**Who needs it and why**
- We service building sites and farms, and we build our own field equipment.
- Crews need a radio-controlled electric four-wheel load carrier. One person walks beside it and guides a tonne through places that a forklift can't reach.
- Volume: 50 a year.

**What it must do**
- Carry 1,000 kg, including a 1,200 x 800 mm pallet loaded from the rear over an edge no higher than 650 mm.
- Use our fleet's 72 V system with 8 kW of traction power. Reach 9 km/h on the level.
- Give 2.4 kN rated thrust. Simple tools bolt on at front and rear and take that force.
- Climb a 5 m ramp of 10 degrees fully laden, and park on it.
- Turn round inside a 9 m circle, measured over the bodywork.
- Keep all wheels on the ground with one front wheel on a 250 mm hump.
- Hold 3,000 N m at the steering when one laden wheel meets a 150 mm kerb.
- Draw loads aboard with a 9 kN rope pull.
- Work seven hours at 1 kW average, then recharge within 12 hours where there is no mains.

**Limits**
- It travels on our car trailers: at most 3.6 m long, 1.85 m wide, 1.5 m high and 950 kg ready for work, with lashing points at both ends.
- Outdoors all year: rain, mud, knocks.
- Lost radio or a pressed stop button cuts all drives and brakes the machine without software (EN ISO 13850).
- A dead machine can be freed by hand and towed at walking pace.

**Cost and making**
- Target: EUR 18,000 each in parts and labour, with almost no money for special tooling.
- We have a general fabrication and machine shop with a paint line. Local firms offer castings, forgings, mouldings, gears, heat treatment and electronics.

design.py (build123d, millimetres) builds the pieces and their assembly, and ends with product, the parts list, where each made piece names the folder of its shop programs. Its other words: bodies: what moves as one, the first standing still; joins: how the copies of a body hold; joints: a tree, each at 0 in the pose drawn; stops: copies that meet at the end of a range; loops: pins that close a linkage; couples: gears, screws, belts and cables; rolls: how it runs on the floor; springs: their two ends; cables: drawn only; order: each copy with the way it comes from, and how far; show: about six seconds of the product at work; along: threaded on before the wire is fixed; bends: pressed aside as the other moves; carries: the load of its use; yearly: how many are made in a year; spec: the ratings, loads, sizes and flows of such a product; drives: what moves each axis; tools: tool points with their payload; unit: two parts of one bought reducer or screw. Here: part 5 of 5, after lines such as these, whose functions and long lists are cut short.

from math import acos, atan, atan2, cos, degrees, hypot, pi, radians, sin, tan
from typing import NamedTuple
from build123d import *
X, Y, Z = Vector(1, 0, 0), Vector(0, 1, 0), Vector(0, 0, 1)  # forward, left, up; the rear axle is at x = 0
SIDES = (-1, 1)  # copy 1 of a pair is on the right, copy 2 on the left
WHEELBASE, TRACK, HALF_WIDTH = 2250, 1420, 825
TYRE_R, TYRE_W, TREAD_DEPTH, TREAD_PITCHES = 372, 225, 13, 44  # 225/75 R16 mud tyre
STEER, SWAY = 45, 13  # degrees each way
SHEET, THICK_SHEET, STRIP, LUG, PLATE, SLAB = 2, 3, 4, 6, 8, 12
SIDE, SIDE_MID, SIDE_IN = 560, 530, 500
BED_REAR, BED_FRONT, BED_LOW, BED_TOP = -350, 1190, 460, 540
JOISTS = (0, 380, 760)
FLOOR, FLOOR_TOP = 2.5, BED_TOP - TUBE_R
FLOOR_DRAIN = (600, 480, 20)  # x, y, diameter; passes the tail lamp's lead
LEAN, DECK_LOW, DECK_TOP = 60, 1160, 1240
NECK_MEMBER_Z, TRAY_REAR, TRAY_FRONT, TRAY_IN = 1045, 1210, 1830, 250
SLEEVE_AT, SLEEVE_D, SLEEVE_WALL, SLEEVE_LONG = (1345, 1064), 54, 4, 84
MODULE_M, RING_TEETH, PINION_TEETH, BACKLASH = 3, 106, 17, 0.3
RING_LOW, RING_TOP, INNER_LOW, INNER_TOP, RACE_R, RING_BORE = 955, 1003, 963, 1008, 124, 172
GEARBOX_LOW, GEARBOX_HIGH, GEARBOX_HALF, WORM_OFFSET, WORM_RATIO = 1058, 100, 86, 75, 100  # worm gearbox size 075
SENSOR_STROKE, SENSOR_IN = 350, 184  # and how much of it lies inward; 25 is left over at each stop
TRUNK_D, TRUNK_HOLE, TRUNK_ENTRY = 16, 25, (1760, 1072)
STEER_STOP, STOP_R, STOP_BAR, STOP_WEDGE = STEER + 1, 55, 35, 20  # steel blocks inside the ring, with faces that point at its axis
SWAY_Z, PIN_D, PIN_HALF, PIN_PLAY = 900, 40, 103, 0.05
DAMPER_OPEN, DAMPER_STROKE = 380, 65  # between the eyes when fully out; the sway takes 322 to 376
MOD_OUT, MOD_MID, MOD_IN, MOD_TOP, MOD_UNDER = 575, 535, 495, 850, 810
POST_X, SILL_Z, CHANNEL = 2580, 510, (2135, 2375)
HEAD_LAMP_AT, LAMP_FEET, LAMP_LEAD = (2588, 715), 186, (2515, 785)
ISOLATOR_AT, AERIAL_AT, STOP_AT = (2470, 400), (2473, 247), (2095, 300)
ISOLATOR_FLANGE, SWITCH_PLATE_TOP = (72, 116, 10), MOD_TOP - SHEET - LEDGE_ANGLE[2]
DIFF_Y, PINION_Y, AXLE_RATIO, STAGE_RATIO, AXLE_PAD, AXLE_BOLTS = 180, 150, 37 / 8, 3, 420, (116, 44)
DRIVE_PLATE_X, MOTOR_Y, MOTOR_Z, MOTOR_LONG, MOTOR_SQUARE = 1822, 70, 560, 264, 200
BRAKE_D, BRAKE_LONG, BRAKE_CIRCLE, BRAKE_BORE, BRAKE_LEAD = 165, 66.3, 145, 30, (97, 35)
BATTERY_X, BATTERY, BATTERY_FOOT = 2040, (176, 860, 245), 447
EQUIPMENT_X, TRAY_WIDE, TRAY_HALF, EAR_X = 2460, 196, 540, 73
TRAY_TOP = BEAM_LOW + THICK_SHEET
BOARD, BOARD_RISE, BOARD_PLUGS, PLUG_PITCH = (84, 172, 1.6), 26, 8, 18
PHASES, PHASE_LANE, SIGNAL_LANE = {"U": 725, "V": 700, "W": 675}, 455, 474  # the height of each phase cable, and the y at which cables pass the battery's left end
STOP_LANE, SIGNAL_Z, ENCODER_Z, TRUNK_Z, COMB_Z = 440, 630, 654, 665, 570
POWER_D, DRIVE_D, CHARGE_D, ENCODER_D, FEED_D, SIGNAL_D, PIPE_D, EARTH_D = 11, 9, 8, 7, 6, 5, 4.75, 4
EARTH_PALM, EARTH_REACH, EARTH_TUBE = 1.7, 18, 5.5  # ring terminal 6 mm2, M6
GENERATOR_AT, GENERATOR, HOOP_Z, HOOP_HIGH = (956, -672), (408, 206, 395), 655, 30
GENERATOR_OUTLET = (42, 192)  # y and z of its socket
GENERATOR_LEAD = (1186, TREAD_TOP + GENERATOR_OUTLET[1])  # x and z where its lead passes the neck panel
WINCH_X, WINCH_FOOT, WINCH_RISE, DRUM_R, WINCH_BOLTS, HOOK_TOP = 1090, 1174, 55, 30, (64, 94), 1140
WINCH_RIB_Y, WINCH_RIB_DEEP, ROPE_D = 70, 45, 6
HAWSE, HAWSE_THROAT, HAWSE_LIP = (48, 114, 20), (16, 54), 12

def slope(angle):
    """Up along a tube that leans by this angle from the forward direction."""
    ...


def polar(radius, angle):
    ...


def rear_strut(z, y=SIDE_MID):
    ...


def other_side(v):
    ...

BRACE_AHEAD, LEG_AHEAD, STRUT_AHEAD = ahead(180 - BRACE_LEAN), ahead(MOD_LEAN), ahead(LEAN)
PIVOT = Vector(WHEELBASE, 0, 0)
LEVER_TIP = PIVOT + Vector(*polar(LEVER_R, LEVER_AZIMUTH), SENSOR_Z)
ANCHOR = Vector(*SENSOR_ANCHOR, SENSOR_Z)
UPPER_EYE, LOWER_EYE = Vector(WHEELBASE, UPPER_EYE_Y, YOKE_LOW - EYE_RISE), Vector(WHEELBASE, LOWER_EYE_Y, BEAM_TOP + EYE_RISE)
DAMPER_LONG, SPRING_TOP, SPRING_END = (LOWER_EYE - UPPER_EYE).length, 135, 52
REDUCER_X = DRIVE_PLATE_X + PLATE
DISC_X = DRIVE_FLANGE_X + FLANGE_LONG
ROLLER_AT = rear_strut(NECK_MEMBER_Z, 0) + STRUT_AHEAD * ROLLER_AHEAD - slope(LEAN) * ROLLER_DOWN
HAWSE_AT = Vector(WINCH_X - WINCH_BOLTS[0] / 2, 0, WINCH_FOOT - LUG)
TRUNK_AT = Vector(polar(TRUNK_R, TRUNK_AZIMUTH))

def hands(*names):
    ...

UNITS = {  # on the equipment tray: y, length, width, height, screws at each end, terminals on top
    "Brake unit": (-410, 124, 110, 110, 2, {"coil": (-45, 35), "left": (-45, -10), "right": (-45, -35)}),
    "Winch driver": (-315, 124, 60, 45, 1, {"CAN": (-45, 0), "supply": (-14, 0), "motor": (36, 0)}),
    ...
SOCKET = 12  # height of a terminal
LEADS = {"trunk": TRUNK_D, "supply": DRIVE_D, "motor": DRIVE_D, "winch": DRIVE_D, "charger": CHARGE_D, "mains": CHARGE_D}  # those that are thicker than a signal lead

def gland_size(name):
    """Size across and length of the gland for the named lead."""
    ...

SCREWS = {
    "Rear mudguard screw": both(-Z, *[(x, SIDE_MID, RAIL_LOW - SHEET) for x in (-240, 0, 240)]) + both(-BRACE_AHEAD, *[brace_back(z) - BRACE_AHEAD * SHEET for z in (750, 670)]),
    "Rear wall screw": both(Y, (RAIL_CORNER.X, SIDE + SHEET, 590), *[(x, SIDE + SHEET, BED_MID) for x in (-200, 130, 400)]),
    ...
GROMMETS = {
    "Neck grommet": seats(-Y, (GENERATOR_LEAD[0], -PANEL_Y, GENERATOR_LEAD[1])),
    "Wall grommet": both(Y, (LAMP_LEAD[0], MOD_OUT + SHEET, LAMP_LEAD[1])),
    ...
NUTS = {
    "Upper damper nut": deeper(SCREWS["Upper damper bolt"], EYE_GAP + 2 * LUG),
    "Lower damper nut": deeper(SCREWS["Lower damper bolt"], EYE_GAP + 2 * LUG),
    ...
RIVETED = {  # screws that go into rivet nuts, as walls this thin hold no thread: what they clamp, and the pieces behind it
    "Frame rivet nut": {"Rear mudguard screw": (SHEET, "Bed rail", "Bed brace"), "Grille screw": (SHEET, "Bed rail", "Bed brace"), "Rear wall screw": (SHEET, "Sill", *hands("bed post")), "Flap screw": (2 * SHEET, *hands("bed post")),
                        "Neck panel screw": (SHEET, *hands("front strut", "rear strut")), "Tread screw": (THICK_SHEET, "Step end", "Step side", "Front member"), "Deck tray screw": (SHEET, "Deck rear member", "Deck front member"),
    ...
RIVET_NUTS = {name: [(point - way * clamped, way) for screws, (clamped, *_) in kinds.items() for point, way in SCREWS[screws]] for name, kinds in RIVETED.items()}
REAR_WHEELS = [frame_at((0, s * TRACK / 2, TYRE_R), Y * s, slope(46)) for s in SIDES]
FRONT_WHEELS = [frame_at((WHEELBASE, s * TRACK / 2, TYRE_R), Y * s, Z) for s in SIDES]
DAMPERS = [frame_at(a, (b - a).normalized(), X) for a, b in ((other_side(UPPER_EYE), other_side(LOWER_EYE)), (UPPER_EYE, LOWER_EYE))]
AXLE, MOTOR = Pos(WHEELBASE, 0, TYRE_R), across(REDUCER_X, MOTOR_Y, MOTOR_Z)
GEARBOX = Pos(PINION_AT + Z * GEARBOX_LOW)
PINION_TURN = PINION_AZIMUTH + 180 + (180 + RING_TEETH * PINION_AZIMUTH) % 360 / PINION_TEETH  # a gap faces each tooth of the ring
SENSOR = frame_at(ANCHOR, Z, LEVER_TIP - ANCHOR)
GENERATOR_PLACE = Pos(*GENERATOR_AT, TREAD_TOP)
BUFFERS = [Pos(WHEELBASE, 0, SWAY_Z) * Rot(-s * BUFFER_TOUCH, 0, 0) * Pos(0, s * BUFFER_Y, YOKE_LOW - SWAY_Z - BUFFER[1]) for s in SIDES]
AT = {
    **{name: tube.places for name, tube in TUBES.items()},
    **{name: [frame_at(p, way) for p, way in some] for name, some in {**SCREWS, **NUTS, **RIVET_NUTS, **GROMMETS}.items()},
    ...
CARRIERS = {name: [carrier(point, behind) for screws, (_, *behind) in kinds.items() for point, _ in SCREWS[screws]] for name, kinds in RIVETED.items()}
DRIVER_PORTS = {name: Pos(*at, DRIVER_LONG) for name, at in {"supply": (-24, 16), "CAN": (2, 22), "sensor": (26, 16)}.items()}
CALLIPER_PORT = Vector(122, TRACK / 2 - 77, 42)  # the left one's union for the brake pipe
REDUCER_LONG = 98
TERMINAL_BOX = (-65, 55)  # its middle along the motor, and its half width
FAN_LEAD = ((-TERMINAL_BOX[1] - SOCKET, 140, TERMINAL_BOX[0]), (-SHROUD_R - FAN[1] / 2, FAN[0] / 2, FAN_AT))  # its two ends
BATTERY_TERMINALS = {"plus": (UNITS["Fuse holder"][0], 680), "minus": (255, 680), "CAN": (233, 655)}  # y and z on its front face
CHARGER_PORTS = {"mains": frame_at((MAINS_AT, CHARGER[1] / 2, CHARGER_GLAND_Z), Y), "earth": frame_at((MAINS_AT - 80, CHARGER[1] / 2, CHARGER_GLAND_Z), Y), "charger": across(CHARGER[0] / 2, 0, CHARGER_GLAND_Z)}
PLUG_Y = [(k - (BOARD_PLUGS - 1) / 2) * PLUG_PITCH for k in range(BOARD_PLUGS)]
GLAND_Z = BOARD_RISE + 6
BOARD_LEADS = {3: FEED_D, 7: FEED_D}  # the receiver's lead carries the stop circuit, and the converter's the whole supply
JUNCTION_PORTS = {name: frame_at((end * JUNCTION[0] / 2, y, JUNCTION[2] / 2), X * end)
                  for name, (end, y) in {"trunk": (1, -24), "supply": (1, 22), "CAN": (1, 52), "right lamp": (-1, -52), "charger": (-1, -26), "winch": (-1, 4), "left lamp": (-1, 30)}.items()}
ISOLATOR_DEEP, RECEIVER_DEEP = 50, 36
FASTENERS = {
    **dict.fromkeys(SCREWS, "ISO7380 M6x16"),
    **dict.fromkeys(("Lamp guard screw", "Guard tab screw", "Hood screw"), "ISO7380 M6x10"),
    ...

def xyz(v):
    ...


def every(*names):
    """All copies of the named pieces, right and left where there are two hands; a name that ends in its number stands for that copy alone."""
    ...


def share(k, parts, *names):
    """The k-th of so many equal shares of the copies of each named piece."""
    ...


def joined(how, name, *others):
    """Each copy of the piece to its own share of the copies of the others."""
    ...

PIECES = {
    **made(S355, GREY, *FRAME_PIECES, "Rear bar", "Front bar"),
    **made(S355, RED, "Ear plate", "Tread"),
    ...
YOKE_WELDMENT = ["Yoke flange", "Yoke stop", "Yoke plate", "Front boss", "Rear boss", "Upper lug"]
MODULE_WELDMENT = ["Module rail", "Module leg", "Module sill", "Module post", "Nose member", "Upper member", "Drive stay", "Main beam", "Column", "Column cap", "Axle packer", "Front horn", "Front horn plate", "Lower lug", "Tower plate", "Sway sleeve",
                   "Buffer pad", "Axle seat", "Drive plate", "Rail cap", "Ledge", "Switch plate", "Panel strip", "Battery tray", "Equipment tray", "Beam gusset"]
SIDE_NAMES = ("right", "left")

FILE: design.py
BODIES = {
    "frame": every("Sill"),
    "yoke": every(*YOKE_WELDMENT, "Trunk bush", "Toothed ring", "Outer ring screw", "Sway pin", "Spring pin", "Grease nipple", "Sensor lever", "Lever screw", "Lever bolt", "Sensor ball-2", "Upper damper bolt", "Upper damper nut"),
    "module": every(*MODULE_WELDMENT, *UNITS, *hands("front mudguard", "front wall"), "Sway bush", "Buffer", "Front bar", "Axle housing", "Reducer", "Motor", "Brake body", "Battery", "Control box lid", "Controller board", "Isolator",
                    "Receiver", "Aerial", "Stop button", "Stop button head", "Stop button contacts", "Head lamp", "Head lamp lens", "Top cover", "Front cover", "Cover rest", "Rear panel", "Hood", "Hood side", "Front bar bolt",
                    "Lower damper bolt", "Lower damper nut", "Axle bolt", "Motor screw", "Brake screw", "Battery bolt", "Equipment screw", "Board screw", "Lid screw", "Front mudguard screw", "Front wall screw", "Cap bolt", "Cap nut",
                    "Head lamp screw", "Top cover screw", "Front cover screw", "Rest screw", "Rear panel screw", "Hood screw", "Hood nut", "Isolator screw", "Wall grommet", "Mudguard grommet", "Module rivet nut",
                    "Cable comb", "Trunk guide", "Comb sleeve", "Comb washer", "Comb screw", "Motor fan", "Reducer screw", "Reducer washer"),
    **{f"{side} rear wheel": share(k, 4, "Tyre", "Rim", "Wheel nut") + share(k, 2, "Rear hub", "Hub cap", "Hub seal", "Inner cup", "Outer cup") for k, side in enumerate(SIDE_NAMES)},
    **{f"{side} front wheel": share(k + 2, 4, "Tyre", "Rim", "Wheel nut") + share(k, 2, "Front hub", "Freewheel cap") + every(hands("half-shaft")[k]) for k, side in enumerate(SIDE_NAMES)},
    "differential": every("Crown wheel"),
    "drive shaft": every("Axle pinion", "Coupling disc", "Coupling screw", "Flange screw", "Drive flange", "Flange washer", "Output screw", "Output key", "Reducer output"),
    "countershaft": every("Countershaft"),
    "motor rotor": every("Motor rotor", "Motor key", "Reducer input", "Brake rotor"),
    "steering pinion": every("Steering pinion", "Worm wheel", "Pinion key", "Pinion washer", "Pinion screw"),
    "worm": every("Worm"),
    "sensor": every("Sensor body"),
    "sensor rod": every("Sensor rod"),
    **{f"{side} damper{part}": share(k, 2, *names) for k, side in enumerate(SIDE_NAMES) for part, names in (("", ["Damper body", "Damper spring"]), (" rod", ["Damper rod"]))},
    "winch drum": every("Winch drum"),
    "hook": every("Hook"),
    "rope roller": every("Rope roller"),
}

JOINS = [
    *joined("weld", "Sill", "Rear member", "Front member", "Bed floor", "Step end", "Step ledge", "Hanger", "Bed post", "Bed brace", "Front strut", "Rear strut"),
    *[join for sill in every("Sill") for join in joined("weld", "Joist", sill)],
    *joined("weld", "Bed floor", "Joist", "Rear member", "Front member"),
    *joined("weld", "Step side", "Step end", "Step corner"), *joined("weld", "Front member", "Step corner", "Front strut"),
    *joined("weld", "Axle beam", "Hanger", "Stub axle"), *joined("weld", "Rear horn", "Rear member", "Rear horn plate"),
    *joined("weld", "Bed rail", "Bed post", "Bed brace", "Rear strut"), *joined("weld", "Neck member", "Rear strut"),
    *[join for k, rail in enumerate(hands("deck rail")) for join in joined("weld", rail, "Deck rear member", *share(k, 2, "Rear strut", "Front strut", "Deck brace", "Deck front member"))],
    *joined("weld", "Cheek", "Spine", "Cheek sleeve", "Ring flange", "Deck rear member", "Deck front member", "Deck brace"),
    *[join for piece in every("Spine", "Cheek") for join in joined("weld", "Cheek web", piece)], *joined("weld", "Ring flange", "Neck stop"), *joined("weld", "Neck member", "Roller lug"),
    *joined("weld", "Spine", "Ring flange", "Gearbox bracket", "Sensor bracket"), *joined("weld", "Pinion housing", "Ring flange", "Gearbox bracket"),
    *joined("weld", "Cheek-2", "Gearbox bracket"), *joined("weld", "Deck rear member", "Winch plate", "Winch rib"), *joined("weld", "Winch plate", "Winch rib"),
    *joined("weld", "Yoke flange", "Yoke plate", "Upper lug", "Yoke stop"), *joined("weld", "Yoke plate-1", "Rear boss"), *joined("weld", "Yoke plate-2", "Front boss"),
    *joined("weld", "Module sill", "Module leg", "Module post", "Main beam", "Axle packer", "Drive stay", "Battery tray", "Equipment tray"),
    *joined("weld", "Beam gusset", "Main beam", "Module sill", "Axle packer"),
    *joined("weld", "Module rail", "Module leg", "Module post", "Upper member", "Ledge", "Rail cap"), *joined("weld", "Ledge-2", "Switch plate"),
    *joined("weld", "Nose member", "Module post", "Front horn"), *joined("weld", "Front horn", "Front horn plate"),
    *joined("weld", "Main beam", "Column", "Lower lug", "Tower plate"), *joined("weld", "Column", "Tower plate", "Column cap"), *joined("weld", "Sway sleeve", "Tower plate"),
    *[join for plate in every("Tower plate") for join in joined("weld", "Buffer pad", plate)],
    *joined("weld", "Axle packer", "Axle seat"), *joined("weld", "Drive plate", "Drive stay", "Upper member"), *joined("weld", "Module leg", "Panel strip"), *joined("weld", "Hood", "Rear panel"),
    *joined("press", "Sway bush", "Sway sleeve"), *joined("press", "Pinion bush", "Pinion housing"), *joined("press", "Spring pin", "Sway pin", "Rear boss"),
    *joined("press", "Rear hub", "Inner cup", "Outer cup", "Hub seal", "Hub cap"),
    *joined("press", "Trunk bush", "Yoke flange"), *joined("press", "Right neck panel", "Charger stud"),
    *joined("press", "Rear mudguard", "Lamp guard nut"), *joined("press", "Lamp guard", "Guard tab nut"), *joined("press", "Front mudguard", "Cap nut"), *joined("press", "Hood", "Hood nut"),
    *[[nut, f"{name}-{k + 1}", "crimp"] for kind in RIVETED for nut, (name, k) in zip(every(kind), CARRIERS[kind])],
    *joined("snap", "Bed floor", "Floor grommet"), *joined("snap", "Spine", "Trunk grommet"), *joined("snap", "Right neck panel", "Neck grommet"),
    *joined("snap", "Front wall", "Wall grommet"), *joined("snap", "Front mudguard", "Mudguard grommet"),
    *joined("glue", "Head lamp", "Head lamp lens"),  # bonded in, as sold
    *joined("rests", "Generator", "Tread-1"),
]


def joint(name, on, moves, at, axis, kind="hinge", **more):
    return {"name": name, "type": kind, "on": on, "moves": moves, "at": xyz(at), "axis": xyz(axis), **more}


ROPE_AT, ROPE_OUT = Vector(WINCH_X - DRUM_R, 0, HAWSE_AT.Z - HAWSE_LIP / 2), 500
ROPE_PER_DEGREE = radians(DRUM_R)
LOWER_EYES, UPPER_EYES = (other_side(LOWER_EYE), LOWER_EYE), (other_side(UPPER_EYE), UPPER_EYE)
DAMPER_OUT = round(DAMPER_OPEN - DAMPER_LONG)

JOINTS = [
    joint("steering", "frame", "yoke", PIVOT + Z * (RING_LOW + RING_TOP) / 2, Z, range=[-STEER_STOP, STEER_STOP]),  # the driver ends it a degree short of the stops, by the potentiometer
    joint("sway", "yoke", "module", PIVOT + Z * SWAY_Z, X, range=[-SWAY, SWAY]),
    *[joint(f"{side} front wheel", "module", f"{side} front wheel", FRONT_WHEELS[k].position, Y) for k, side in enumerate(SIDE_NAMES)],
    *[joint(f"{side} rear wheel", "frame", f"{side} rear wheel", REAR_WHEELS[k].position, Y) for k, side in enumerate(SIDE_NAMES)],
    joint("traction", "module", "differential", AXLE.position + Y * DIFF_Y, Y),
    joint("drive shaft", "module", "drive shaft", (DISC_X, PINION_Y, TYRE_R), X),
    joint("countershaft", "module", "countershaft", AT["Countershaft"][0].position + X * REDUCER_LONG / 2, X),
    joint("motor rotor", "module", "motor rotor", MOTOR.position, X),
    joint("steering pinion", "frame", "steering pinion", GEARBOX.position, Z),
    joint("worm", "frame", "worm", AT["Worm"][0].position, X),
    joint("sensor swing", "frame", "sensor", ANCHOR, Z, range=[-8, 2]),
    joint("sensor stroke", "sensor", "sensor rod", LEVER_TIP, (LEVER_TIP - ANCHOR).normalized(), "slide", range=[-SENSOR_IN, SENSOR_STROKE - SENSOR_IN]),  # the rod ends set where its stroke lies
    *[joint(f"{side} damper swing", "yoke", f"{side} damper", UPPER_EYES[k], X, range=[-18, 18]) for k, side in enumerate(SIDE_NAMES)],
    *[joint(f"{side} damper stroke", f"{side} damper", f"{side} damper rod", LOWER_EYES[k], (LOWER_EYES[k] - UPPER_EYES[k]).normalized(), "slide", range=[DAMPER_OUT - DAMPER_STROKE, DAMPER_OUT]) for k, side in enumerate(SIDE_NAMES)],
    joint("winch", "frame", "winch drum", AT["Winch drum"][0].position, -Y, range=[0, round(ROPE_OUT / ROPE_PER_DEGREE)]),
    joint("hook", "frame", "hook", ROPE_AT, -Z, "cord", range=[0, ROPE_OUT]),  # plumb, as far as the bed; led aft by hand under the roller, the rope pays out some metres more
    joint("rope roller", "frame", "rope roller", ROLLER_AT, Y),
]


# ---------------------------------------------------------------- cables
def cable(d, *corners, finish="black rubber"):
    """A cable along straight runs from corner to corner, bent to 3.2 diameters. A name among the corners says which body carries those after it."""
    points = []
    for corner in corners:
        if isinstance(corner, str):
            body = corner
        else:
            points.append((body, Vector(corner)))
    ways = [(b - a).normalized() for (_, a), (_, b) in zip(points, points[1:])]
    through = [(*points[0], ways[0])]
    for (body, point), before, after in zip(points[1:], ways, ways[1:]):
        reach = 3.2 * d * tan(radians(before.get_angle(after) / 2))
        through += [(body, point - before * reach, before), (body, point + after * reach, after)]
    return {"d": d, "finish": finish, "through": [[body, xyz(point), xyz(way)] for body, point, way in through + [(*points[-1], ways[-1])]]}


def terminal(unit, name):
    y, _, _, high, _, terminals = UNITS[unit]
    return Vector(EQUIPMENT_X, y, TRAY_TOP + high + gland_size(name)[1]) + Vector(terminals[name])


def moved(point, x=None, y=None, z=None):
    return Vector(*[old if new is None else new for old, new in zip(Vector(point), (x, y, z))])


def arch(d, a, b, z, **more):
    """From one upright terminal to another, by a level run at this height."""
    return cable(d, "module", a, moved(a, z=z), moved(b, z=z), b, **more)


def from_battery(d, name, end, **more):
    y, z = BATTERY_TERMINALS[name]
    return cable(d, "module", (BATTERY_X + BATTERY[0] / 2 + SOCKET, y, z), moved(end, z=z), end, **more)


def to_motor(d, start, lane, x, z, **more):
    """Round the battery's left end, to the motor's terminal box."""
    return cable(d, "module", start, moved(start, z=z), moved(start, y=lane, z=z), (x, lane, z), (x, MOTOR_Y + TERMINAL_BOX[1] + SOCKET, z), **more)


def from_board(plug, lane, y, z, *rest):
    """Out of the control box's gland, along its lane behind the tray as far as y, and up to z."""
    start = Vector(EQUIPMENT_X - BOARD[0] / 2, UNITS["Control box"][0] + PLUG_Y[plug], TRAY_TOP + GLAND_Z)
    x = EQUIPMENT_X - 88 - 8 * lane
    return cable(BOARD_LEADS.get(plug, SIGNAL_D), "module", start, moved(start, x), moved(start, x, y), (x, y, z), *rest)


def board_to(plug, lane, end, z, y=None):
    return from_board(plug, lane, end.Y if y is None else y, z, moved(end, z=z), end)


def port(name, unit="Junction box", ports=JUNCTION_PORTS, out=0):
    """The mouth of a gland, or a point so far out of it."""
    return (AT[unit][0] * ports[name] * Pos(0, 0, gland_size(name)[1] + out)).position


def leaving(name, out, *unit):
    """A lead's first straight run out of its gland."""
    return [port(name, *unit), port(name, *unit, out=out)]


def through_sleeve(name, dx, dz):
    """From the junction box through the sleeve in the cheeks, to the right side."""
    x, z = SLEEVE_AT[0] + dx, SLEEVE_AT[1] + dz
    return [*leaving(name, 40), (x, port(name).Y, z), (x, -90, z)]


def brake_pipe(s):
    """Down behind the equipment tray, ahead of the axle, and out under the sill to the calliper."""
    start, end = terminal("Brake unit", SIDE_NAMES[s > 0]), AXLE.position + Vector(CALLIPER_PORT.X, s * CALLIPER_PORT.Y, CALLIPER_PORT.Z)
    top, over = start.Z + 25, [(PIPE_X, start.Y, SILL_Z), (PIPE_X, MOD_IN - 30, SILL_Z)] if s > 0 else [(PIPE_X, start.Y, SILL_Z)]
    return cable(PIPE_D, "module", start, moved(start, z=top), moved(start, PIPE_X, z=top), *over, moved(end, y=over[-1][1]), end, finish="steel")


def head_lamp_lead(s):
    start, lamp = terminal("Fuse box", f"{SIDE_NAMES[s > 0]} lamp"), Vector(HEAD_LAMP_AT[0], s * HEAD_LAMP_AT[1], MOD_UNDER + 10)
    return cable(SIGNAL_D, "module", start, moved(start, z=LAMP_LEAD[1]), (LAMP_LEAD[0], lamp.Y, LAMP_LEAD[1]), moved(lamp, z=LAMP_LEAD[1]), lamp)


def tail_lamp_lead(s):
    """Along the deck's rear member and down the rear strut, away from the winch's rope."""
    name, inside, drain, low = f"{SIDE_NAMES[s > 0]} lamp", s * (SIDE_IN - 4), Vector(FLOOR_DRAIN[0], s * FLOOR_DRAIN[1]), BED_LOW - 8
    lamp, deck = (AT["Tail lamp"][s > 0] * Pos(-86, 0, 22)).position, Vector(TRAY_REAR, s * TRAY_IN, UNDER_DECK)
    strut = [rear_strut(z, inside) - X * 34 for z in (UNDER_DECK, BED_TOP + 100)]
    return cable(SIGNAL_D, "frame", *(leaving(name, 60) if s > 0 else through_sleeve(name, 8, 10)), deck, moved(deck, y=inside), *strut, moved(drain, z=BED_TOP + 30), moved(drain, z=low), moved(drain, lamp.X, z=low),
                 (lamp.X, s * (SIDE - 15), low), moved(lamp, y=s * (SIDE - 15)), lamp)


ORANGE = "orange rubber"
ISOLATOR_TERMINALS = [Vector(ISOLATOR_AT[0] + s * 20, ISOLATOR_AT[1], SWITCH_PLATE_TOP - ISOLATOR_DEEP - SOCKET) for s in SIDES]
TAP_OFFS = {"plus": terminal("Contactor", "in") - Vector(0, 6.5, 5), "switched": terminal("Contactor", "out") - Vector(0, 6.5, 5)}
MINUS_TAP = terminal("Inverter", "minus") + Vector(6.5, 0, -6)
TRUNK_START, TRUNK_RISER, PIPE_X, UNDER_DECK = terminal("Fuse box", "trunk"), WHEELBASE - 60, WHEELBASE + 95, DECK_LOW - 8
BRAKE_GLAND, STOP_TERMINAL = (AT["Brake body"][0] * Pos(BRAKE_LEAD[0], 0, BRAKE_LEAD[1])).position, Vector(STOP_AT[0], STOP_AT[1] + 19, MOD_TOP - 39)
BRAKE_LANE, BRAKE_TURN = BRAKE_GLAND.Y + 17, 1715
WINCH_GLAND, FRAME_LUG = Vector(WINCH_X, 172 + SOCKET, WINCH_FOOT + WINCH_RISE), (AT["Frame earth lug"][0] * Pos(EARTH_REACH, 0, EARTH_TUBE / 2)).position
SENSOR_GLAND = [(SENSOR * Pos(60, 12 + SOCKET + out, 0)).position for out in (50, 0)]
FAN_ENDS = [(MOTOR * Pos(end)).position for end in FAN_LEAD]
GENERATOR_SOCKET = (GENERATOR_PLACE * Pos(GENERATOR[0] / 2 - 2, *GENERATOR_OUTLET)).position
AT_DRIVER, AT_CHARGER = ("Steering driver", DRIVER_PORTS), ("Charger", CHARGER_PORTS)
CHARGER_TOP = port("charger", *AT_CHARGER, out=(UNDER_DECK - port("charger", *AT_CHARGER).Z) / sin(radians(LEAN)))

# Trunk: 2 x 4 mm2 for the steering, 2 x 2.5 for the winch, 2 x 1.5 from the charger, 2 x 0.5 for the tail lamps, and a screened pair for CAN. Leads of the steering and the winch: 2 x 4 and 2 x 2.5.
CABLES = [
    from_battery(POWER_D, "plus", terminal("Fuse holder", "in"), finish=ORANGE),
    arch(POWER_D, terminal("Fuse holder", "out"), ISOLATOR_TERMINALS[1], 740, finish=ORANGE),
    arch(POWER_D, ISOLATOR_TERMINALS[0], terminal("Contactor", "in"), 715, finish=ORANGE),
    arch(POWER_D, terminal("Contactor", "out"), terminal("Inverter", "plus"), 690, finish=ORANGE),
    from_battery(POWER_D, "minus", terminal("Inverter", "minus")),
    *[to_motor(POWER_D, terminal("Inverter", phase), PHASE_LANE, REDUCER_X + TERMINAL_BOX[0], z, finish=ORANGE) for phase, z in PHASES.items()],
    to_motor(ENCODER_D, terminal("Inverter", "encoder"), SIGNAL_LANE, REDUCER_X + TERMINAL_BOX[0] - 22, ENCODER_Z),
    cable(EARTH_D, "module", FAN_ENDS[0], moved(FAN_ENDS[0], y=FAN_ENDS[1].Y), moved(FAN_ENDS[1], z=FAN_ENDS[0].Z), FAN_ENDS[1]),
    from_battery(SIGNAL_D, "CAN", terminal("Inverter", "battery")),
    *[cable(FEED_D, "module", tap, moved(terminal("Fuse box", name), z=tap.Z), terminal("Fuse box", name)) for name, tap in TAP_OFFS.items()],
    cable(FEED_D, "module", MINUS_TAP, moved(MINUS_TAP, EQUIPMENT_X), moved(terminal("Fuse box", "minus"), z=MINUS_TAP.Z), terminal("Fuse box", "minus")),
    arch(FEED_D, terminal("Fuse box", "converter"), terminal("Converter", "in"), 620),
    *[arch(LEADS.get(name, SIGNAL_D), terminal("Fuse box", name), terminal("Winch driver", name), 640) for name in ("CAN", "supply", "motor")],
    *[brake_pipe(s) for s in SIDES],
    *[head_lamp_lead(s) for s in SIDES],
    board_to(0, 0, terminal("Brake unit", "coil"), 680),
    from_board(1, 6, SIGNAL_LANE, SIGNAL_Z, (BRAKE_TURN, SIGNAL_LANE, SIGNAL_Z), (BRAKE_TURN, BRAKE_LANE, SIGNAL_Z), (BRAKE_GLAND.X, BRAKE_LANE, SIGNAL_Z), moved(BRAKE_GLAND, y=BRAKE_LANE), BRAKE_GLAND),
    from_board(2, 5, STOP_LANE, SIGNAL_Z, (STOP_AT[0], STOP_LANE, SIGNAL_Z), moved(STOP_TERMINAL, y=STOP_LANE), STOP_TERMINAL),
    board_to(3, 4, Vector(*AERIAL_AT, SWITCH_PLATE_TOP - LUG - RECEIVER_DEEP), 735, 150),
    board_to(4, 3, terminal("Inverter", "CAN"), 664, 216),
    board_to(5, 2, terminal("Contactor", "coil"), 645),
    board_to(6, 1, terminal("Fuse box", "board"), 620),
    board_to(7, 0, terminal("Converter", "out"), 612),
    cable(TRUNK_D, "module", TRUNK_START, moved(TRUNK_START, z=TRUNK_Z), moved(TRUNK_START, TRUNK_RISER, z=TRUNK_Z), moved(TRUNK_START, TRUNK_RISER, z=800), "yoke", PIVOT + TRUNK_AT * 1.8 + Z * 915, PIVOT + Z * 994,
          "frame", PIVOT + Z * TRUNK_ENTRY[1], (TRUNK_ENTRY[0], -17, TRUNK_ENTRY[1]), (TRUNK_ENTRY[0], port("trunk").Y, TRUNK_ENTRY[1]), *leaving("trunk", 12)[::-1]),
    *[cable(LEADS.get(name, SIGNAL_D), "frame", *leaving(name, 16), *leaving(name, 16, *AT_DRIVER)[::-1]) for name in ("supply", "CAN")],
    cable(SIGNAL_D, "frame", *leaving("sensor", 30, *AT_DRIVER), SENSOR_GLAND[0] + Vector(70, 0, 20), "sensor", *SENSOR_GLAND),
    cable(DRIVE_D, "frame", *leaving("winch", 130), WINCH_GLAND + Vector(0, 50, -100), WINCH_GLAND + Y * 50, WINCH_GLAND),
    cable(CHARGE_D, "frame", *through_sleeve("charger", -6, -8), moved(CHARGER_TOP, y=-TRAY_IN - 60), CHARGER_TOP, port("charger", *AT_CHARGER)),
    cable(CHARGE_D, "frame", GENERATOR_SOCKET, moved(GENERATOR_SOCKET, GENERATOR_LEAD[0]), moved(GENERATOR_SOCKET, GENERATOR_LEAD[0], port("mains", *AT_CHARGER).Y), port("mains", *AT_CHARGER)),  # it begins in a mains plug
    cable(EARTH_D, "frame", *leaving("earth", 20, *AT_CHARGER), port("earth", *AT_CHARGER, out=45) + Y * 32, FRAME_LUG - slope(LEAN) * 60 + Y * 9, FRAME_LUG - slope(LEAN) * 20, FRAME_LUG, finish="green rubber"),
    *[tail_lamp_lead(s) for s in SIDES],
    {"d": ROPE_D, "finish": "grey plastic", "through": [[body, xyz(moved(ROPE_AT, z=z)), xyz(-Z)] for body, z in (("frame", WINCH_FOOT + WINCH_RISE), ("frame", ROPE_AT.Z), ("hook", HOOK_TOP - 4))]},
]


# ---------------------------------------------------------------- order of assembly
def put(way, travel, *names):
    return [{"put": every(*names), "from": xyz(way), "travel": travel}]


def one_by_one(way, travel, *names):
    return [step for name in names for step in put(way, travel, name)]


def from_each_side(travel, *names):
    """The right-hand copies from the right and the left-hand ones from the left."""
    return [step for name in names for k, s in enumerate(SIDES) for step in put(Y * s, travel, *share(k, 2, name))]


def driven(*names):
    """Screws, nuts and grommets, each along its own axis."""
    steps = []
    for name in names:
        ways = [tuple(xyz(way)) for _, way in {**SCREWS, **NUTS, **RIVET_NUTS, **GROMMETS}[name]]
        travel = int(FASTENERS[name].split("x")[1]) + 2 if name in FASTENERS else 20
        steps += [step for way in dict.fromkeys(ways) for step in put(way, travel, *[copy for copy, own in zip(every(name), ways) if own == way])]
    return steps


def driven_from_inside(name, out, inward, onward):
    """Screws behind a panel: brought in from the middle of the machine, then driven along their axes."""
    return [{"put": [copy], "path": [xyz(way * out), xyz(Y * (inward if point.Y < 0 else -inward)), xyz(onward)]} for copy, (point, way) in zip(every(name), SCREWS[name])]


def driven_from_the_side(name, out):
    """Screws under the mudguards: brought in through the open wheel well, then driven along their axes."""
    return [{"put": [copy], "path": [xyz(way * out), xyz(Y * (400 if point.Y > 0 else -400))]} for copy, (point, way) in zip(every(name), SCREWS[name])]


def by_path(moves, *names):
    """Put in by several straight moves, listed from its place outward."""
    return [{"put": every(name), "path": [xyz(move) for move in moves]} for name in names]


def group(name, first, *steps):
    """Built aside on its first pieces."""
    return [{"group": name, "steps": [{"put": every(*first)}, *[step for some in steps for step in some]]}]


ORDER = [
    {"put": every("Front member")},
    *put(-X, 60, "Sill"), *put(-X, 80, "Rear member"), *one_by_one(Z, 100, "Joist", "Bed floor", "Step corner", "Step side", "Step end", "Step ledge"),
    *group("rear axle", ["Axle beam"], from_each_side(130, "Hanger", "Stub axle")), *put(-Z, 60, "@rear axle"),
    *one_by_one(-X, 60, "Rear horn", "Rear horn plate"),
    *one_by_one(Z, 60, "Bed post", "Bed brace", "Rear strut", "Front strut"), *from_each_side(80, "Bed rail"), *one_by_one(STRUT_AHEAD, 80, "Neck member", "Roller lug"),
    *from_each_side(80, "Deck rail"), *put(Z, 100, "Deck rear member"),
    *group("nose", ["Spine"], put(Z, 30, "Cheek web"), from_each_side(40, "Cheek"), put(-Y, 100, "Cheek sleeve"), one_by_one(-Z, 30, "Ring flange", "Neck stop"), put(Y, 60, "Gearbox bracket", "Sensor bracket"),
           put(-Z, 60, "Pinion housing")), *put(X, 80, "@nose"),
    *put(Z, 100, "Deck front member"), *put(Z, 100, "Deck brace"), *put(-X, 40, "Winch plate"), *put(-Z, 60, "Winch rib"),
    *driven("Frame rivet nut", "Neck rivet nut", "Floor grommet", "Trunk grommet"), *put(-Z, 90, "Pinion bush"),
    *group("yoke", ["Yoke flange"], one_by_one(-Z, 30, "Yoke plate", "Upper lug"), put(X, 40, "Front boss"), put(-X, 40, "Rear boss"), one_by_one(Z, 30, "Yoke stop", "Trunk bush"),
           put(Z, 60, "Inner ring", "Toothed ring"), driven("Outer ring screw"), put(Z, 30, "Sensor lever"), driven("Lever screw")),
    *put(-Z, 60, "@yoke"), *driven("Inner ring screw"),
    *group("gearmotor", ["Steering gearbox", "Steering motor", "Steering driver", "Worm", "Worm wheel"]), *put(Y, 220, "@gearmotor"),
    *group("pinion", ["Steering pinion"], put(Vector(polar(1, PINION_TURN)), 10, "Pinion key")), *put(-Z, 220, "@pinion"), *put(Z, 10, "Pinion washer"), *driven("Pinion screw"),
    *driven("Gearbox screw"),  # tightened once the pinion has centred the gearbox; the spigot and the bush's bore, cut in one setting, give the backlash
    *put(Y, 100, "Sensor body", "Sensor rod", "Sensor ball"), *driven("Lever bolt", "Anchor bolt"), *put(Z, 50, "Junction box"), *driven("Junction screw"),
    *group("charger panel", ["Right neck panel"], put(-Y, 20, "Charger stud"), put(Y, 60, "Charger"), driven("Charger nut")),
    *by_path([Y * 70, X * 1700], "@charger panel"), *by_path([Y * -70, X * 1700], "Left neck panel"), *driven("Neck panel screw", "Neck grommet"), *put(Y, 20, "Frame earth lug"), *driven("Frame earth screw"),
    *group("module", ["Main beam"], from_each_side(100, "Beam gusset"),
           one_by_one(-Z, 60, "Module sill", "Axle packer", "Axle seat"), put(-X, 60, "Module leg"), put(X, 60, "Module post"), put(Z, 60, "Module rail"), one_by_one(X, 60, "Nose member", "Front horn", "Front horn plate", "Rail cap"),
           one_by_one(Z, 60, "Upper member", "Drive stay"), put(X, 40, "Drive plate"), one_by_one(Z, 60, "Ledge", "Column", "Column cap", "Lower lug"), put(-Z, 40, "Switch plate"), put(-X, 80, "Panel strip"),
           put(-X, 30, "Tower plate-1"), put(X, 30, "Tower plate-2"), put(X, 160, "Sway sleeve"), put(Z, 60, "Buffer pad"), put(Z, 60, "Battery tray", "Equipment tray"),
           driven("Module rivet nut"), put(-X, 40, "Sway bush-1"), put(X, 40, "Sway bush-2"), *[put(place.z_axis.direction, 40, buffer) for place, buffer in zip(BUFFERS, every("Buffer"))],
           group("reducer", ["Reducer", "Reducer input", "Countershaft", "Reducer output"], put(Y, 12, "Output key"), one_by_one(X, 70, "Drive flange", "Flange washer"), driven("Output screw"),
                 put(X, 30, "Coupling disc"), driven("Flange screw")), put(-Z, 360, "@reducer"),
           put(-X, 10, "Reducer washer"), driven("Reducer screw"),  # tightened once the axle is in, with the drive flange set in line with its pinion
           group("motor", ["Motor", "Motor rotor", "Motor fan"], put(Y, 12, "Motor key"), put(-X, 60, "Brake body", "Brake rotor"), driven("Brake screw")), put(-X, 120, "@motor"), put(-X, 380, "Motor screw"),
           put(-Z, 260, "Axle housing", "Crown wheel", "Axle pinion", *hands("half-shaft"), "Front hub", "Freewheel cap"), driven("Axle bolt", "Coupling screw"),
           *[put(Z, 300, *share(k, 2, "Damper body", "Damper rod", "Damper spring")) for k in range(2)], driven("Lower damper bolt", "Lower damper nut"),
           *[group(f"{side} front mudguard", share(k, 2, "Front mudguard"), put(-X, 10, *share(k, 2, "Cap nut")), put(Z, 20, *share(k, 2, "Mudguard grommet")), put(Z, 20, *share(k, 2, "Head lamp", "Head lamp lens")),
                   put(-Z, 14, *share(k, 2, "Head lamp screw"))) + put(Y * SIDES[k], 120, f"@{side} front mudguard") for k, side in enumerate(SIDE_NAMES)],
           driven_from_the_side("Front mudguard screw", 48), driven("Cap bolt"), put(X, 30, "Cable comb", "Trunk guide"), one_by_one(X, 40, "Comb sleeve", "Comb washer"), put(X, 60, "Comb screw"),
           group("control box", ["Control box"], put(Z, 40, "Controller board"), driven("Board screw"), put(Z, 20, "Control box lid"), driven("Lid screw")),
           by_path([Z * 40, X * 320], "@control box", *[name for name in UNITS if name != "Control box"]),
           [{"put": [copy], "path": [xyz(Z * 60), xyz(X * 200 if point.X > EQUIPMENT_X else Z * 300)]} for copy, (point, _) in zip(every("Equipment screw"), SCREWS["Equipment screw"])],
           put(Z, 70, "Isolator"), driven("Isolator screw"), put(-Z, 25, "Receiver"), put(Z, 20, "Aerial"), put(X, 30, "Cover rest"), driven("Rest screw"),
           group("hood", ["Hood"], driven("Hood nut"), put(LEG_AHEAD, 20, "Rear panel")), put(-X, 320, "@hood"), driven("Rear panel screw"), from_each_side(20, "Hood side"), driven("Hood screw"),
           put(X, 60, "Front bar"), driven("Front bar bolt")),
    *put(-Z, 120, "@module"), *put(X, 230, "Sway pin"), *put(-Y, 60, "Spring pin"), *put(X, 10, "Grease nipple"), *driven("Upper damper bolt", "Upper damper nut"),
    *put(-Y, 1300, "Battery"), *driven_from_the_side("Battery bolt", 24),  # battery, walls and covers go in as they come out for service, with the module under the neck
    *[step for s, wall in zip(SIDES, hands("front wall")) for step in by_path([Y * s * 86, X * 20, Z * -44, X * 950], wall)], *driven("Front wall screw", "Wall grommet"),
    *group("top cover", ["Top cover"], put(Z, 60, "Stop button", "Stop button head"), put(-Z, 50, "Stop button contacts")), *by_path([Z * 60, Y * 1350], "@top cover"), *driven("Top cover screw"),
    *by_path([Z * 56, X * 45, Z * 104, X * 400], "Front cover"), *driven("Front cover screw"),
    *from_each_side(20, "Rear wall"), *driven("Rear wall screw"),
    *[step for k, side in enumerate(SIDE_NAMES) for step in group(f"{side} rear mudguard", share(k, 2, "Rear mudguard"), put(-Z, 10, *share(k, 2, "Lamp guard nut")), put(-X, 20, *share(k, 2, "Tail lamp")),
                                                                  put(X, 14, *share(k, 2, "Tail lamp screw"))) + put(Y * SIDES[k], 100, f"@{side} rear mudguard")],
    *driven_from_inside("Rear mudguard screw", 24, 120, Z * 250), *driven("Flap screw"),
    *[step for k, side in enumerate(SIDE_NAMES) for step in group(f"{side} lamp guard", share(k, 2, "Lamp guard"), put(-X, 10, *share(k, 2, "Guard tab nut"))) + put(Y * SIDES[k], 300, f"@{side} lamp guard")],
    *driven("Lamp guard screw", "Guard tab screw"),
    *from_each_side(60, "Grille"), *driven_from_inside("Grille screw", 24, 120, Z * 250),
    *put(Z, 40, "Tread"), *driven("Tread screw"),
    *put(Z, 100, "Deck tray"), *driven("Deck tray screw"), *from_each_side(20, "Ear plate"), *driven("Ear bolt"), *put(-X, 60, "Rear bar"), *driven("Rear bar bolt"),
    *put(Z, 100, "Winch", "Winch drum"), *driven("Winch bolt"), *put(-Z, 60, "Hawse"), *driven("Hawse screw"),
    *put(STRUT_AHEAD, 60, "Rope roller", "Roller sleeve"), *driven("Roller bolt", "Roller nut"), *by_path([Z * -250, X * -1700], "Hook"),
    *put(-Y, 240, "Hoop"), *driven("Hoop bolt"), *put(Z, 160, "Generator", "Generator front", "Generator cap", "Generator knob", "Generator starter"),
    *[step for k, side in enumerate(SIDE_NAMES) for out in [Y * SIDES[k]] for step in
      group(f"{side} rear hub", share(k, 2, "Rear hub"), put(-out, 40, *share(k, 2, "Inner cup", "Inner cone")), put(-out, 20, *share(k, 2, "Hub seal")), put(out, 40, *share(k, 2, "Outer cup", "Outer cone"))) + put(out, 120, f"@{side} rear hub")],
    *from_each_side(30, "Stub washer", "Castle nut"), *[{"put": [pin], "path": [xyz(X * 36), xyz(Y * s * 60)]} for s, pin in zip(SIDES, every("Split pin"))], *from_each_side(40, "Hub cap"),
    *[step for k in range(4) for step in put(Y * SIDES[k % 2], 260, *share(k, 4, "Tyre", "Rim")) + put(Y * SIDES[k % 2], 30, *share(k, 4, "Wheel nut"))],
]

product = {
    "name": "MK-750 electric transporter",
    "yearly": 50,
    "pieces": PIECES,
    "bodies": BODIES,
    "joins": JOINS,
    "joints": JOINTS,
    "stops": [*[{"joint": "steering", "at": -s * STEER_STOP, "between": [block, "Neck stop-1"]} for s, block in zip(SIDES, every("Yoke stop"))],
              *[{"joint": "sway", "at": s * SWAY, "between": ["Tower plate-1", "Yoke flange-1"]} for s in SIDES]],
    "bends": [[buffer, "Yoke flange-1"] for buffer in every("Buffer")],
    "loops": [{"between": ["sensor rod", "yoke"], "at": xyz(LEVER_TIP), "axis": xyz(Z)}, *[{"between": [f"{side} damper rod", "module"], "at": xyz(LOWER_EYES[k]), "axis": xyz(X)} for k, side in enumerate(SIDE_NAMES)]],
    "couples": [
        {"follows": "steering pinion", "drive": "steering", "ratio": -RING_TEETH / PINION_TEETH, "between": ["Steering pinion-1", "Toothed ring-1"]},
        {"follows": "worm", "drive": "steering pinion", "ratio": WORM_RATIO, "between": ["Worm-1", "Worm wheel-1"], "unit": True},
        *[{"follows": f"{side} front wheel", "drive": "traction", "ratio": 1, "between": [shaft, "Crown wheel-1"], "unit": True} for side, shaft in zip(SIDE_NAMES, every("Half-shaft"))],  # straight ahead; the differential lets them differ
        {"follows": "drive shaft", "drive": "traction", "ratio": AXLE_RATIO, "between": ["Axle pinion-1", "Crown wheel-1"], "unit": True},
        {"follows": "countershaft", "drive": "drive shaft", "ratio": -STAGE_RATIO, "between": ["Countershaft-1", "Reducer output-1"], "unit": True},
        {"follows": "motor rotor", "drive": "countershaft", "ratio": -STAGE_RATIO, "between": ["Reducer input-1", "Countershaft-1"], "unit": True},
        {"follows": "hook", "drive": "winch", "ratio": ROPE_PER_DEGREE, "drum": "Winch drum-1"},
    ],
    "springs": [{"copy": spring, "from": [f"{side} damper", xyz((damper * Pos(0, 0, SPRING_TOP)).position)], "to": [f"{side} damper rod", xyz((damper * Pos(0, 0, DAMPER_LONG - SPRING_END)).position)]}
                for spring, side, damper in zip(every("Damper spring"), SIDE_NAMES, DAMPERS)],
    "rolls": {"along": xyz(X), "wheels": [[f"{side} {end} wheel", f"Tyre-{2 * i + k + 1}"] for i, end in enumerate(("rear", "front")) for k, side in enumerate(SIDE_NAMES)], "driven_by": "right front wheel"},  # both front wheels drive
    "drives": [
        {"joint": "steering", "by": ["Steering motor-1", "Worm-1"], "rated": 750, "peak": 1500, "speed": 29},  # the worm holds 3100 without power; above that its clutch slips, and slackened it frees the steering for towing
        {"joint": "traction", "by": ["Motor-1", "Motor rotor-1"], "rated": 900, "peak": 2200, "speed": 432, "brake": True},  # both front wheels together
        {"joint": "winch", "by": ["Winch-1", "Winch drum-1"], "rated": 270, "peak": 300, "speed": 95, "brake": True},  # the driver's current limit sets the peak, and cuts out when the hook is home
    ],
    "tools": [{"on": "Bed floor-1", "at": [JOISTS[1], 0, FLOOR_TOP], "payload_kg": 1000}],
    "carries": [{"on": ["Bed floor-1"], "newtons": 9810}, {"on": ["Winch plate-1"], "newtons": 9000}, {"on": ["Tread-2"], "newtons": 1000},
                *[{"on": [bar], "newtons": 2400, "way": xyz(way)} for bar, way in (("Front bar-1", X), ("Rear bar-1", -X))]],  # the rated thrust
    # Rails. 72 V (76.8 nominal), from the battery: 250 A fuse, isolator, contactor, inverter, in 35 mm2; 110 A rated, 270 A for seconds.
    #   72 V behind the isolator, to the fuse box: converter (5 A) and charger (12 A). 72 V behind the contactor, to the fuse box: steering driver (13 A, 26 A peak) and winch driver (15 A).
    #   24 V, 10 A, from the converter to the board's J8: motor brake 2.1 A, brake unit 2 A, contactor 0.5 A, lamps 1.8 A, receiver 0.1 A. 3.3 V, 0.1 A, from the board's own regulator.
    # Traction motor: three phases from the inverter; its encoder, thermistor and fan (24 V, 0.3 A) by the signal cable beside them. The inverter takes CAN from J5 and passes it on to the battery's manager.
    # Steering: its driver sits on the motor and reads the potentiometer by a lead of its own. Supply, and CAN from J7: fuse box, trunk, junction box, two leads.
    # Winch: its driver takes supply and CAN from the fuse box, and feeds the motor by fuse box, trunk, junction box and lead.
    # 230 V, 4.5 A, runs only from the generator through the neck panel into the charger, whose earth has a screw of its own on the frame. Its output: lead, junction box, trunk, fuse box.
    # Brake unit: J1, with a pipe to each front calliper. Motor brake: J2. Contactor coil: J6. Lamps: J7, fuse box, head lamp leads; trunk, junction box, tail lamp leads. Receiver: J4.
    # Stop circuit: the receiver's safety relay (J4) and the stop button (J3) lie in series with the contactor and both brakes, so that either one, or the loss of the radio link, cuts all drives and brakes the wheels.
    "cables": CABLES,
    "order": ORDER,
    "show": [
        {"move": {"traction": 160}, "seconds": 1.2},
        {"move": {"steering": -35, "winch": 110}, "seconds": 1.3},
        {"move": {"steering": 35, "winch": 340}, "seconds": 2.5},
        {"move": {"steering": 0, "winch": 460}, "seconds": 1.3},
        {"move": {"traction": 0, "winch": 350}, "seconds": 1.2},
    ],
    "spec": {
        "size": [3250, 1650, None], "volts": 72, "watts": 8000,
        "grams": 800000,
        "loads": [{"joint": "steering", "newton_metres": 3000}, {"on": "Roller bolt-1", "newtons": 9000, "way": xyz(-STRUT_AHEAD)}],  # one laden wheel at a kerb of 150; the rope led aft
    },
}
